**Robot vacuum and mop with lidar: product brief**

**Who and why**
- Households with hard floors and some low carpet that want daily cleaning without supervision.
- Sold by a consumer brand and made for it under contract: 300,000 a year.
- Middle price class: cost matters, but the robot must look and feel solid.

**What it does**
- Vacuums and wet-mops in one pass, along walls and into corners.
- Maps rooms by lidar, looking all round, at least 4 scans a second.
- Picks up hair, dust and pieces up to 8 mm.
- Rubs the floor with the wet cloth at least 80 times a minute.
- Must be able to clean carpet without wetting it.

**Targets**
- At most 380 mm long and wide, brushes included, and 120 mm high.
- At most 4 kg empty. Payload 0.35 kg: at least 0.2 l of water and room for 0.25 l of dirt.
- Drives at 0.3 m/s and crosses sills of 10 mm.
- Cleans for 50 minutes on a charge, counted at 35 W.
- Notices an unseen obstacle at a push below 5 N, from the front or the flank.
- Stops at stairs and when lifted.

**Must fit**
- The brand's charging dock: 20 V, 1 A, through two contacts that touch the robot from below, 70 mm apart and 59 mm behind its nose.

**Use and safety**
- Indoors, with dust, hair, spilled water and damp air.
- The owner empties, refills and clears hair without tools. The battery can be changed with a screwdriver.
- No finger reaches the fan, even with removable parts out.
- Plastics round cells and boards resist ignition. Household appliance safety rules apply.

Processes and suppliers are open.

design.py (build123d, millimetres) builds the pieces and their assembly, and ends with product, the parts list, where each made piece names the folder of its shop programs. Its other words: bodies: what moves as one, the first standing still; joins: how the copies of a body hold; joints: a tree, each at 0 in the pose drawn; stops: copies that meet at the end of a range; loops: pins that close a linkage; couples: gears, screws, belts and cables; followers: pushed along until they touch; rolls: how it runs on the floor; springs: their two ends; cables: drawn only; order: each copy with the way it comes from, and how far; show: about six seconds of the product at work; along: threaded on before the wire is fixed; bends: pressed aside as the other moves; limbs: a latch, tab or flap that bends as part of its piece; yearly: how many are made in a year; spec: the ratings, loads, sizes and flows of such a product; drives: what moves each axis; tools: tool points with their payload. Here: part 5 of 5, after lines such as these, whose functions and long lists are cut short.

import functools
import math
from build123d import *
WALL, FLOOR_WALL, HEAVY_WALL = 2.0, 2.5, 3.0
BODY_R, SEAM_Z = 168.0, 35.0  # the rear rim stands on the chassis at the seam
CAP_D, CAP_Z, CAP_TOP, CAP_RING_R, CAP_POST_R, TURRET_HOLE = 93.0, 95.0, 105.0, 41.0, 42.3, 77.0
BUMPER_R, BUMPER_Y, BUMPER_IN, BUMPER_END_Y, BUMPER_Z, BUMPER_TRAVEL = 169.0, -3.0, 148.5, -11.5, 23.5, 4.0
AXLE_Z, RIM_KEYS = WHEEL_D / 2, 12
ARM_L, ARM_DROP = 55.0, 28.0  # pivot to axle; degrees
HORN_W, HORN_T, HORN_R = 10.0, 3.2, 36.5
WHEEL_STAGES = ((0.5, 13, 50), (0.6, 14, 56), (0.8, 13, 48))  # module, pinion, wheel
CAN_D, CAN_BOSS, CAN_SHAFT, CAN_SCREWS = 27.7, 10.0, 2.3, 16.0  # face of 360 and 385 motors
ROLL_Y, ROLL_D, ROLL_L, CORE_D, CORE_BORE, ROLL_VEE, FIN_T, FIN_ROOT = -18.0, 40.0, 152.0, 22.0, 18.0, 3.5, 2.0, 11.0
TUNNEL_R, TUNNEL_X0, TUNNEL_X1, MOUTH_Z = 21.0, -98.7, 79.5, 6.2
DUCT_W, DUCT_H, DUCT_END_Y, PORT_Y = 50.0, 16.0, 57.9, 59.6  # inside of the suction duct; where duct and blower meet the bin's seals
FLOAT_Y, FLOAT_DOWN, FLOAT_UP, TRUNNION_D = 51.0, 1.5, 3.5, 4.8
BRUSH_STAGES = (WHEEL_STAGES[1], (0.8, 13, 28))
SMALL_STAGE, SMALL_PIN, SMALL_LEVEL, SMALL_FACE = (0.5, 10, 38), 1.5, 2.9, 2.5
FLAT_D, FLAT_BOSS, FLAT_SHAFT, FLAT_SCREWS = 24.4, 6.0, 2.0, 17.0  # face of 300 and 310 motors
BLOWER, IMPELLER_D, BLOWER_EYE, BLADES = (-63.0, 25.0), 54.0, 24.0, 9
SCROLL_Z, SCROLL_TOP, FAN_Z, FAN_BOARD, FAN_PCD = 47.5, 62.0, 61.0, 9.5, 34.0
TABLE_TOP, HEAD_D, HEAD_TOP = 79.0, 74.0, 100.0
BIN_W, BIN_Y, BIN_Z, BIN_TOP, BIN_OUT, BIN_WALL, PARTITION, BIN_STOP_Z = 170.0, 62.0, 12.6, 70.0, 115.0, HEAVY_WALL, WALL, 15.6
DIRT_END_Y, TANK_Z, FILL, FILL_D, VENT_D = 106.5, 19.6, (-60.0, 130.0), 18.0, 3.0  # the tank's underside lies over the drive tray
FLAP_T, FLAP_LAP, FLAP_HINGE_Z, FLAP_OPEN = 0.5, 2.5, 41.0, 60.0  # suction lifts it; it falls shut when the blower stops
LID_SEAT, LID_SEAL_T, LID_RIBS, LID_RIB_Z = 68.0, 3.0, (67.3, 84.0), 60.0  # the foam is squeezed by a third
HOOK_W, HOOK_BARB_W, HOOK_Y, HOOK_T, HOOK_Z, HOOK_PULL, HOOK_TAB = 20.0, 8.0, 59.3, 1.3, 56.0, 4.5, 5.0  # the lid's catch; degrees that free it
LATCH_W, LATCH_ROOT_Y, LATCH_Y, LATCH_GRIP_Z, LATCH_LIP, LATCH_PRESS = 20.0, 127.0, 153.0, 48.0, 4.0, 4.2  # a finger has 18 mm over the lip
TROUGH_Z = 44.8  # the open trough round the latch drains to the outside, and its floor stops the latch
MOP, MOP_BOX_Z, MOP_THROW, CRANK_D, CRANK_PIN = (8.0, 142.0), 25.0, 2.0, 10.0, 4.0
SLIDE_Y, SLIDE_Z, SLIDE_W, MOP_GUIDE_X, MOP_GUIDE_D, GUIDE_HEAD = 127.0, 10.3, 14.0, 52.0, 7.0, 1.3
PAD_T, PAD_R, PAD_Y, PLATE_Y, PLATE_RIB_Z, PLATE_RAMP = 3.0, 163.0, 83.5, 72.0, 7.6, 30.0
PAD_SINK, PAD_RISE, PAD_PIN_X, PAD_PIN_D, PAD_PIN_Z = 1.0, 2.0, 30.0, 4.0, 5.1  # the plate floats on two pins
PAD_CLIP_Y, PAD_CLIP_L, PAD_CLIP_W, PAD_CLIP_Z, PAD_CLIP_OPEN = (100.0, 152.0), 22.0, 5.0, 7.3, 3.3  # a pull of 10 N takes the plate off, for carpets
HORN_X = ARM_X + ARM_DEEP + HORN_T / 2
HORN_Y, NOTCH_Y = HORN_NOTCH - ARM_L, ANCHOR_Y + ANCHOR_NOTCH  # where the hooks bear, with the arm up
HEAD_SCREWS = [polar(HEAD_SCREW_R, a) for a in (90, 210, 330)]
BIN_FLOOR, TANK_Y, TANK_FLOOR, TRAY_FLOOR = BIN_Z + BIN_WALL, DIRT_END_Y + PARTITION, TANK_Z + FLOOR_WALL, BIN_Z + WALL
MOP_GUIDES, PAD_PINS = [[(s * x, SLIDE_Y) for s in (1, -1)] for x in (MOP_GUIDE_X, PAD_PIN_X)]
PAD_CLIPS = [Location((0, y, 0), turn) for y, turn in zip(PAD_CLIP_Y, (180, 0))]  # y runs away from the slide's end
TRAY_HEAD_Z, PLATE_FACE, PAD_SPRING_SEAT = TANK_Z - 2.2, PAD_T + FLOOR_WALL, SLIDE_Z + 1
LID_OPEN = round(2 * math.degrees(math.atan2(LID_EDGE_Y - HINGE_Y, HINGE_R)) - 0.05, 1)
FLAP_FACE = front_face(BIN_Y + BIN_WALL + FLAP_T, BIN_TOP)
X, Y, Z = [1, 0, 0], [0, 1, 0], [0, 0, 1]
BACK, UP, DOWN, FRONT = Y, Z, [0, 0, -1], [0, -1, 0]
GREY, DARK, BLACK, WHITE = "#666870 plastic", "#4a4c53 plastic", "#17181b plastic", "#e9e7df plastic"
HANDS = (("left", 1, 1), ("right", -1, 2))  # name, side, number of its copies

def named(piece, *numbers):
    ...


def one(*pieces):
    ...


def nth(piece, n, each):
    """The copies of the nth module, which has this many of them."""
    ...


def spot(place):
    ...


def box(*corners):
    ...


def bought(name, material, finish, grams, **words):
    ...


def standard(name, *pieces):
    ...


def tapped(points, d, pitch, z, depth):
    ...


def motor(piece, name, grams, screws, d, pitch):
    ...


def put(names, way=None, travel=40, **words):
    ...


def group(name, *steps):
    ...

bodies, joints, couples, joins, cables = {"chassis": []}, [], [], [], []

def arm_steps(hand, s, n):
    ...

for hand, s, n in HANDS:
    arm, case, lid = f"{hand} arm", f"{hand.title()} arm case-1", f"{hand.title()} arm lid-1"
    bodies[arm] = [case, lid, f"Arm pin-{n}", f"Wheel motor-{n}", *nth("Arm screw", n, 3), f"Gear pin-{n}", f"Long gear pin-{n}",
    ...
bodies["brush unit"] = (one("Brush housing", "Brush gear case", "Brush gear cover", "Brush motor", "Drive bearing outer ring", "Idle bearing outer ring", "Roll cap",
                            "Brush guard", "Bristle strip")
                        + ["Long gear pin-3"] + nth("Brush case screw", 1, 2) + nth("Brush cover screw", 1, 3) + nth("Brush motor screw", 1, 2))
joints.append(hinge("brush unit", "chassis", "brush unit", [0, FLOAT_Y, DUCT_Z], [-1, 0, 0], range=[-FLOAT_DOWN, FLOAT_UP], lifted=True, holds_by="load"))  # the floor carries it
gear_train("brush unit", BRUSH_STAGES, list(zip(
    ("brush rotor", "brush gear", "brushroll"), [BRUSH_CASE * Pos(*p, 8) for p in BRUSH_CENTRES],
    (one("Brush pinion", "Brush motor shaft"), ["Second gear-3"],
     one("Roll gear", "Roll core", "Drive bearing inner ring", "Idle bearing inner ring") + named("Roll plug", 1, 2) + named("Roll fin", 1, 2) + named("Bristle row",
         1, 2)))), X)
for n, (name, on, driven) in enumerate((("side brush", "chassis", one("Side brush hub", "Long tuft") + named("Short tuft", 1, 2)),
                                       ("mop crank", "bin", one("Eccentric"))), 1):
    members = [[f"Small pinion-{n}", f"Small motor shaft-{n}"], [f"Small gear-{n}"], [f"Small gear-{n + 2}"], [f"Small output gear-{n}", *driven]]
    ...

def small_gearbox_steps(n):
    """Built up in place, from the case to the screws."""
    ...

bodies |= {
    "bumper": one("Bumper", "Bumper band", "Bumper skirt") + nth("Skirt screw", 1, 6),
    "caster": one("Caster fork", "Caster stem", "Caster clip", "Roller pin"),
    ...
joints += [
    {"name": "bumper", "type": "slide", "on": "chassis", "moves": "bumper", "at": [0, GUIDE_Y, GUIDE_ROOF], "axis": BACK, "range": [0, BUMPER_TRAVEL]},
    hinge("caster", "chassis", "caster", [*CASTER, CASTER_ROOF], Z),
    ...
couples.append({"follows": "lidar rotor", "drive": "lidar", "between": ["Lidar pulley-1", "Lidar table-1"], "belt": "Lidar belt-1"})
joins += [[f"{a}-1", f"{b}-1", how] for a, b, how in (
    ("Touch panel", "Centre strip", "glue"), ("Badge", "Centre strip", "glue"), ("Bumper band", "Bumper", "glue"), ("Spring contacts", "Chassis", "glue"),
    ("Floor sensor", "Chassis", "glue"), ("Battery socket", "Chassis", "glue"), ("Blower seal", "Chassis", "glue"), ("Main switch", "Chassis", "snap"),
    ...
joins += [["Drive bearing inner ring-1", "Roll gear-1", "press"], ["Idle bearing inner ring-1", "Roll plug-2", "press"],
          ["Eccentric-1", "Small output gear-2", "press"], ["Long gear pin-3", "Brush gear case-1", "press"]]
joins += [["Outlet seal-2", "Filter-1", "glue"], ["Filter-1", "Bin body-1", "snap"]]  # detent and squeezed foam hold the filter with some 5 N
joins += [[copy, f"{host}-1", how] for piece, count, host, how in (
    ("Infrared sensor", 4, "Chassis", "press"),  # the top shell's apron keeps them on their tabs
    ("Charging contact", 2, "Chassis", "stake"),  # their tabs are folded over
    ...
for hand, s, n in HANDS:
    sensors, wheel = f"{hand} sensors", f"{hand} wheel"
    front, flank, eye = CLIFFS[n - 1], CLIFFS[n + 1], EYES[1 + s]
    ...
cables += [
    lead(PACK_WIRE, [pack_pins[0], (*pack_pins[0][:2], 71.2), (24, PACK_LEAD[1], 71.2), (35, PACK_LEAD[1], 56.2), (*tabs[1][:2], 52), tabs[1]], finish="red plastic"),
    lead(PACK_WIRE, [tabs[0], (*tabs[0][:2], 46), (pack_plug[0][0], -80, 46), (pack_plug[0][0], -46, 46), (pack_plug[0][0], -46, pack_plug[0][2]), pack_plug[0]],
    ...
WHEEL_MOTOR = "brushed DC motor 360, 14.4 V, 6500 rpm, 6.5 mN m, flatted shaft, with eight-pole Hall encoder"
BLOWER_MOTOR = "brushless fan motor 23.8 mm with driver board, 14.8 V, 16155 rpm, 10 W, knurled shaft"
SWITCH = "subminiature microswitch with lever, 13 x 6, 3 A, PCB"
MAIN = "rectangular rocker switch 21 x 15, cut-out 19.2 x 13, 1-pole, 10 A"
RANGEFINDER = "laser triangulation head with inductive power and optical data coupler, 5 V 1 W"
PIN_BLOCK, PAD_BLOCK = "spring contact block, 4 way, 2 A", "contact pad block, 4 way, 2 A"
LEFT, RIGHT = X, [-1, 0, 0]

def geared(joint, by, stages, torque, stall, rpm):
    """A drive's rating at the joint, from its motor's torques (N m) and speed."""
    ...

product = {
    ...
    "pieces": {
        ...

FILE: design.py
        **standard("TAPPING 2.2x6.5", "Strip screw", "Panel screw", "Skirt screw", "Sensor screw", "Button board screw", "Brush cover screw",
                   "Scroll screw", "Board screw"),
        **standard("TAPPING 2.2x9.5", "Arm screw"), **standard("TAPPING 2.2x16", "Cap screw"),
        # these three have a locking patch; the others lock in the thread that they form, and a hexagon takes the torque of the wheels
        **standard("ISO7045 M2.5x5", "Wheel motor screw", "Brush motor screw"),
        **standard("ISO7045 M2x4", "Small motor screw", "Lidar motor screw"),
        **standard("ISO7045 M2x5", "Head screw"),
        **standard("ISO2338 2x14", "Gear pin"),
        **standard("ISO2338 2x16", "Long gear pin"), **standard("ISO2338 1.5x12", "Small pin"), **standard("DIN6799 3.2", "Caster clip"),
        **standard("BEARING 6804", "Lidar bearing inner ring", "Lidar bearing outer ring"),
        **standard("BEARING 6801", "Drive bearing inner ring", "Drive bearing outer ring"),
        **standard("BEARING 688", "Idle bearing inner ring", "Idle bearing outer ring"),
        **motor("Wheel motor", WHEEL_MOTOR, 68, CAN_SCREWS, 2.5, 0.45),
        **motor("Brush motor", "brushed DC motor 385, 14.4 V, 9500 rpm, 8 mN m, flatted shaft", 75, CAN_SCREWS, 2.5, 0.45),
        **motor("Small motor", "brushed DC motor 310, 14.4 V, 8200 rpm, 1.2 mN m, flatted shaft", 29, FLAT_SCREWS, 2, 0.4),
        **motor("Lidar motor", "brushed DC motor 300, 5 V, 2000 rpm, 0.6 mN m, flatted shaft", 21.6, FLAT_SCREWS, 2, 0.4),
        "Arm pin": bought("pin 4 x 8, knurled at one end", "steel", "steel", 0.77),
        "Roller pin": bought("pin 3 x 18, knurled at one end", "steel", "steel", 0.99),
        "Battery socket": bought("sprung battery connector, 3 way, 10 A", "PA6", BLACK, 0.8),
        "Main switch": bought(MAIN, "pa66", BLACK, 3.0),
        "Main switch rocker": bought(MAIN, "pa66", BLACK, 1.0),
        "Blower motor": bought(BLOWER_MOTOR, "steel", "green", 19),
        "Blower rotor": bought(BLOWER_MOTOR, "steel", "zinc steel", 11),
        "Lidar head": bought(RANGEFINDER, "ABS V0", BLACK, 62, threads=tapped(HEAD_SCREWS, 2, 0.4, TABLE_TOP, 4)),
        "Lidar coupler": bought(RANGEFINDER, "ferrite", "copper", 9),
        "Lidar belt": bought("round silicone belt 2 mm, endless, 200 long", "silicone", "black rubber", 0.75, flexible=True),  # stretched by 6%: 0.5 N
        "Battery": bought("lithium-ion pack, four 18650 cells, 14.4 V 2600 mAh, with protection board and thermistor", "steel", "blue plastic", 210),
        "Drop switch": bought(SWITCH, "pbt", BLACK, 0.45),
        "Drop switch terminals": bought(SWITCH, "brass", "silver-plated", 0.066),
        "Drop switch lever": bought(SWITCH, "stainless steel 301", "stainless steel", 0.1),
        "Bump sensor": bought("slotted light barrier, 3.3 V", "PC", BLACK, 1),
        "Cliff sensor": bought("infrared cliff sensor module, 3.3 V", "PC", BLACK, 3),
        "Infrared sensor": bought("infrared obstacle, wall and dock sensor module, 3.3 V", "PC", BLACK, 2.5),
        "Floor sensor": bought("ultrasonic floor-type sensor 14 mm, 3.3 V", "aluminium", "aluminium", 3),
        "Touch pad": bought("conductive foam ring for a touch key, flame-retarded, self-adhesive", "foam", "grey", 0.2),
        "Spring contacts": bought(PIN_BLOCK, "PA6", BLACK, 0.6),
        "Spring pin": bought(PIN_BLOCK, "brass", "gold", 0.15),
        "Contact pads": bought(PAD_BLOCK, "PA6", BLACK, 0.4),
        "Contact stud": bought(PAD_BLOCK, "brass", "gold", 0.13),
        "Pump": bought("micro diaphragm water pump, 3 V 0.4 W, with check valves", "PA6", WHITE, 12),
        "Drain elbow": bought("elbow hose fitting, 3 mm stem, for tube of 2 mm bore", "PC", WHITE, 0.1),
        "Air valve": bought("duckbill valve 3 mm", "silicone", WHITE, 0.03),
        "Filter": bought("pleated filter cassette with mesh pre-filter, 50 x 43 x 19, 210 cm2", "ABS", "white", 16),
        "Bristle row": bought("nylon bristle strip for a brushroll, 146 long", "PA6", BLACK, 2.5),
        "Bristle strip": bought("angled nylon bristle strip, 152 long", "PA6", BLACK, 1.2),
        "Long tuft": bought("nylon bristle tuft, 72 long", "PA6", BLACK, 0.5, flexible=True),
        "Short tuft": bought("nylon bristle tuft, 26 long", "PA6", BLACK, 0.2, flexible=True),
    },
    "bodies": bodies,
    "joins": joins,
    "joints": joints,
    "couples": couples,
    "loops": [{"between": ["mop slide", "mop crank"], "type": "slot", "at": [MOP[0], MOP[1] + MOP_THROW, SLIDE_Z + WALL / 2], "axis": Z, "along": Y}],
    "limbs": [{"name": "latch", "of": "Tank lid-1", "box": [[-LATCH_W / 2 - 0.5, LATCH_ROOT_Y, TROUGH_Z], [LATCH_W / 2 + 0.5, BODY_R, 76]],
               "at": [0, LATCH_ROOT_Y, BIN_TOP + WALL / 2], "axis": RIGHT, "range": [0, LATCH_PRESS]},
              {"name": "lid catch", "of": "Bin lid-1", "box": [[-HOOK_W / 2 - 0.5, HOOK_Y - HOOK_TAB - 1, HOOK_Z - HOOK_TAB - 5], [HOOK_W / 2 + 0.5, BIN_Y, LID_SEAT - 0.1]],
               "at": [0, HOOK_Y + HOOK_T / 2, LID_SEAT - 0.1], "axis": RIGHT, "range": [0, HOOK_PULL]},
              {"name": "inlet flap", "of": "Inlet flap-1", "box": [[-DUCT_W, BIN_Y, BIN_FLOOR], [DUCT_W, BIN_Y + 10, FLAP_HINGE_Z]],
               "at": spot(FLAP_FACE * Pos(0, FLAP_HINGE_Z, FLAP_T / 2)), "axis": X, "range": [0, FLAP_OPEN]},
              *[{"name": f"{end} pad clip", "of": "Pad plate-1", "at": spot(place * Pos(-PAD_CLIP_L, 2.4, PLATE_FACE)), "axis": Z, "range": [0, PAD_CLIP_OPEN],
                 "box": box(place * Pos(-PAD_CLIP_L, 0, PAD_T - 0.5), place * Pos(PAD_CLIP_W / 2 + 1, 4.6, BIN_Z))} for end, place in zip(("front", "rear"), PAD_CLIPS)]],
    "stops": [{"joint": f"{hand} arm", "at": at, "between": [f"{hand.title()} arm lid-1", f"{hand.title()} wheel housing-1"]} for hand, _, _ in HANDS
              for at in (0, ARM_DROP)]
             + [{"joint": "bumper", "at": at, "between": ["Bumper skirt-1", "Chassis-1"]} for at in (0, BUMPER_TRAVEL)]
             + [{"joint": "brush unit", "at": at, "between": ["Brush housing-1", stop]} for at, stop in ((-FLOAT_DOWN, "Chassis-1"), (FLOAT_UP, "Brush clamp-2"))]
             + [{"joint": "mop plate", "at": at, "between": [part, "Mop slide-1"]} for at, part in ((-PAD_SINK, "front pad clip"), (PAD_RISE, "Pad plate-1"))]
             + [{"joint": "bin", "at": 0, "between": ["Bin body-1", "Chassis-1"]}, {"joint": "bin lid", "at": 0, "between": ["Bin lid-1", "Bin body-1"]},
                {"joint": "bin lid", "at": LID_OPEN, "between": ["Bin lid-1", "Tank lid-1"]}],
    "followers": [{"joint": f"{hand} drop switch", "between": [f"Drop switch lever-{n}", f"{hand.title()} arm lid-1"], "toward": -1} for hand, _, n in HANDS],
    "bends": [["Bumper spring-1", "Bumper-1"]],
    "springs": [{"copy": f"Arm spring-{n}", "from": ["chassis", [s * HORN_X, NOTCH_Y, AXLE_Z + HORN_R]],
                "to": [f"{hand} arm", [s * HORN_X, HORN_Y, AXLE_Z + HORN_R]]} for hand, s, n in HANDS]
               + [{"copy": f"Pad spring-{n}", "from": ["mop plate", [*p, PLATE_FACE]], "to": ["mop slide", [*p, PAD_SPRING_SEAT]]} for n, p in enumerate(PAD_PINS, 1)],
    "rolls": {"along": FRONT, "wheels": [["left wheel", "Tyre-1"], ["right wheel", "Tyre-2"], ["caster roller", "Caster roller-1"]]},
    "drives": [
        *[geared(f"{hand} wheel", [f"Wheel motor-{n}", f"Wheel motor shaft-{n}"], WHEEL_STAGES, 0.0065, 0.03, 5200) for hand, _, n in HANDS],
        geared("brushroll", one("Brush motor", "Brush motor shaft"), BRUSH_STAGES, 0.008, 0.027, 9500),  # peak at the limit of 2 A
        geared("side brush", one("Small motor", "Small motor shaft"), [SMALL_STAGE] * 3, 0.0012, 0.005, 8200),
        geared("mop crank", ["Small motor-2", "Small motor shaft-2"], [SMALL_STAGE] * 3, 0.0012, 0.005, 5490),  # run at 100 strokes a minute
        {"joint": "blower", "by": one("Blower motor", "Blower rotor"), "rated": 0.006, "peak": 0.011, "speed": 6 * 16155},  # started softly, at 2 A
        {"joint": "lidar", "by": one("Lidar motor", "Lidar motor shaft"), "rated": 0.0027, "peak": 0.012, "speed": 6 * 300},
    ],
    "tools": [{"on": "Bin body-1", "at": [0, DIRT_END_Y, BIN_FLOOR], "payload_kg": 0.35}],
    "cables": cables,
    "order": [
        put("Chassis-1"),
        put(named("Charging contact", 1, 2), DOWN, 15), put("Battery socket-1", DOWN, 50), put(one("Main switch", "Main switch rocker"), DOWN, 35),
        put(["Spring contacts-1", *nth("Spring pin", 1, 4)], UP, 65),
        put(nth("Cliff sensor", 1, 4) + ["Floor sensor-1"] + named("Bump sensor", 1, 2), UP, 70),
        put(named("Sensor screw", 1, 2), UP, 50),
        group("caster", put("Caster fork-1"), put("Caster stem-1", DOWN, 35), put("Caster roller-1", DOWN, 20), put("Roller pin-1", LEFT, 30)),
        put("@caster", DOWN, 40),
        put("Caster clip-1", path=[[0, 8, 0], [0, 0, 40]]),
        put("Bumper spring-1", UP, 35), put(named("Leaf screw", 1, 2), UP, 40),
        group("brush motor", put(one("Brush motor", "Brush motor shaft")), put("Brush pinion-1", LEFT, 15)),
        group("brush unit", put("Brush gear case-1"), put("@brush motor", RIGHT, 20), put(named("Brush motor screw", 1, 2), LEFT, 25),
              put(one("Drive bearing inner ring", "Drive bearing outer ring"), LEFT, 25), put("Roll gear-1", LEFT, 25), put("Long gear pin-3", LEFT, 20),
              put("Second gear-3", LEFT, 20), put("Brush gear cover-1", LEFT, 10), put(nth("Brush cover screw", 1, 3), LEFT, 15),
              put("Brush housing-1", RIGHT, 50), put(named("Brush case screw", 1, 2), LEFT, 30)),
        put("@brush unit", UP, 70), put(nth("Brush clamp", 1, 4), UP, 60), put(nth("Clamp screw", 1, 4), UP, 60),
        *[step for hand in HANDS for step in arm_steps(*hand)],
        *small_gearbox_steps(1),
        put("Blower seal-1", UP, 70),
        group("impeller", put("Impeller-1"), put("Impeller shroud-1", DOWN, 10)),
        group("blower top", put("Blower lid-1"), put(one("Blower motor", "Blower rotor"), UP, 30), put(nth("Blower motor screw", 1, 3), UP, 15),
              put("@impeller", DOWN, 20)),
        group("blower", put("Blower scroll-1"), put("@blower top", UP, 25), put(nth("Scroll screw", 1, 3), UP, 25)),
        put("@blower", UP, 70), put(nth("Blower screw", 1, 3), DOWN, 25),
        put(nth("Infrared sensor", 1, 4), UP, 30),
        put("Main board-1", UP, 25), put(nth("Board screw", 1, 4), UP, 25),
        group("lidar motor", put(one("Lidar motor", "Lidar motor shaft"))),
        group("lidar head", put("Lidar table-1"), put(one("Lidar bearing inner ring", "Lidar bearing outer ring"), DOWN, 15), put("Lidar head-1", UP, 10),
              put(nth("Head screw", 1, 3), DOWN, 25)),
        group("lidar", put("Lidar base-1"), put("Lidar coupler-1", UP, 20), put("@lidar motor", DOWN, 15), put(named("Lidar motor screw", 1, 2), UP, 15),
              put("Lidar pulley-1", UP, 12),
              put("@lidar head", UP, 20), put("Lidar belt-1", in_place="wound")),  # the belt is stretched over head and pulley
        group("button board", put("Button board-1"), put(named("Touch pad", 1, 2), UP, 10)),
        group("strip", put("Centre strip-1"), put(one("Touch panel", "Badge"), UP, 10), put("Turret cage-1", UP, 10), put("Turret cap-1", UP, 10),
              put(nth("Cap screw", 1, 3), DOWN, 25)),
        group("top", put("Top shell-1"), put("@strip", UP, 20), put(named("Deck panel", 1, 2), UP, 20),
              put(nth("Strip screw", 1, 6) + nth("Panel screw", 1, 8), DOWN, 20), put("@button board", DOWN, 20), put(named("Button board screw", 1, 2), DOWN, 15),
              put("@lidar", DOWN, 45), put(nth("Lidar screw", 1, 4), DOWN, 25)),
        put("@top", UP, 45), put("Rear rim-1", UP, 55), put(nth("Shell screw", 1, 10), DOWN, 75),
        group("bumper", put("Bumper-1"), put("Bumper band-1", FRONT, 150)),
        put("@bumper", FRONT, 170), put("Bumper skirt-1", DOWN, 40), put(nth("Skirt screw", 1, 6), DOWN, 30),
        put("Battery-1", DOWN, 55), put("Battery door-1", DOWN, 20), put(named("Door screw", 1, 2), DOWN, 30),
        group("roll cap", put("Roll cap-1"), put(one("Idle bearing inner ring", "Idle bearing outer ring"), LEFT, 10)),
        group("brushroll", put("Roll core-1"), put("Roll plug-1", LEFT, 10), put("Roll plug-2", RIGHT, 10), put("Roll fin-1", UP, 10), put("Roll fin-2", DOWN, 10),
              put("Bristle row-1", FRONT, 10), put("Bristle row-2", BACK, 10), put("@roll cap", RIGHT, 15)),
        put("@brushroll", path=[[-8.7, 0, 0], [0, 0, -50]]),
        group("guard", put("Brush guard-1"), put("Bristle strip-1", DOWN, 10)),
        put("@guard", DOWN, 25),

        group("side brush", put("Side brush hub-1"), put(["Long tuft-1", *named("Short tuft", 1, 2)], UP, 15)),
        put("@side brush", DOWN, 20),
        group("fill plug", put("Fill plug-1"), put("Air valve-1", DOWN, 10)),
        group("bin lid", put("Bin lid-1"), put("Lid seal-1", DOWN, 25)),
        group("filter", put("Filter-1"), put("Outlet seal-2", FRONT, 10)),
        group("drive tray", put("Drive tray-1"), put(one("Manifold", "Pump", "Drain elbow"), UP, 20), put("Drain ring-1", UP, 10), *small_gearbox_steps(2),
              put("Eccentric-1", DOWN, 15)),
        group("mop plate", put("Pad plate-1"), put("Mop pad-1", DOWN, 5)),
        group("bin", put("Bin body-1"), put(one("Inlet flap", "Hinge seal"), UP, 60), put("@filter", UP, 60), put("@bin lid", UP, 28),
              put("Tank lid-1", UP, 30), put("@fill plug", UP, 10),
              put(["Contact pads-1", *nth("Contact stud", 1, 4)], FRONT, 10), put(one("Inlet seal", "Outlet seal"), FRONT, 10),
              put("Tray seal-1", DOWN, 12), put("@drive tray", DOWN, 55), put(nth("Tray screw", 1, 4), DOWN, 20),
              put("Mop slide-1", DOWN, 12), put(named("Plate guide", 1, 2), DOWN, 12), put(named("Guide screw", 1, 2), DOWN, 25),
              put(named("Pad spring", 1, 2), DOWN, 12), put("@mop plate", DOWN, 12)),
        put("@bin", BACK, BIN_OUT),
    ],
    "show": [
        {"move": {"lidar": 360, "blower": 1440, "inlet flap": FLAP_OPEN, "brushroll": 360, "side brush": 180}, "seconds": 1, "steady": True},
        {"move": {"roll": 300, "lidar": 1440, "blower": 5760, "brushroll": 1800, "side brush": 900, "mop crank": 1440, "brush unit": FLOAT_UP}, "seconds": 2.5, "steady": True},
        {"move": {"bumper": BUMPER_TRAVEL, "lidar": 1620, "brush unit": 0}, "seconds": 0.4},
        {"move": {"roll": 150, "bumper": 0, "caster": 180, "lidar": 2160, "blower": 7200, "brushroll": 2520, "side brush": 1080, "mop crank": 2160}, "seconds": 1.4,
         "steady": True},
        {"move": {"latch": LATCH_PRESS, "inlet flap": 0}, "seconds": 0.3},
        {"move": {"bin": BIN_OUT}, "seconds": 0.9},
    ],
    "spec": {
        "size": [2 * (BUMPER_R + 1), BODY_R + BUMPER_R - BUMPER_Y + 1, CAP_TOP],
        "grams": 3450,
        "volts": 14.4, "watts": 35,
        "flows": [{"of": "air", "in": [0, ROLL_Y + 16, MOUTH_Z + 2], "out": [BLOWER[0] - 28, BLOWER[1] + 31, SCROLL_Z + 9], "open": {"inlet flap": FLAP_OPEN}, "bore": 6}],
    },
}
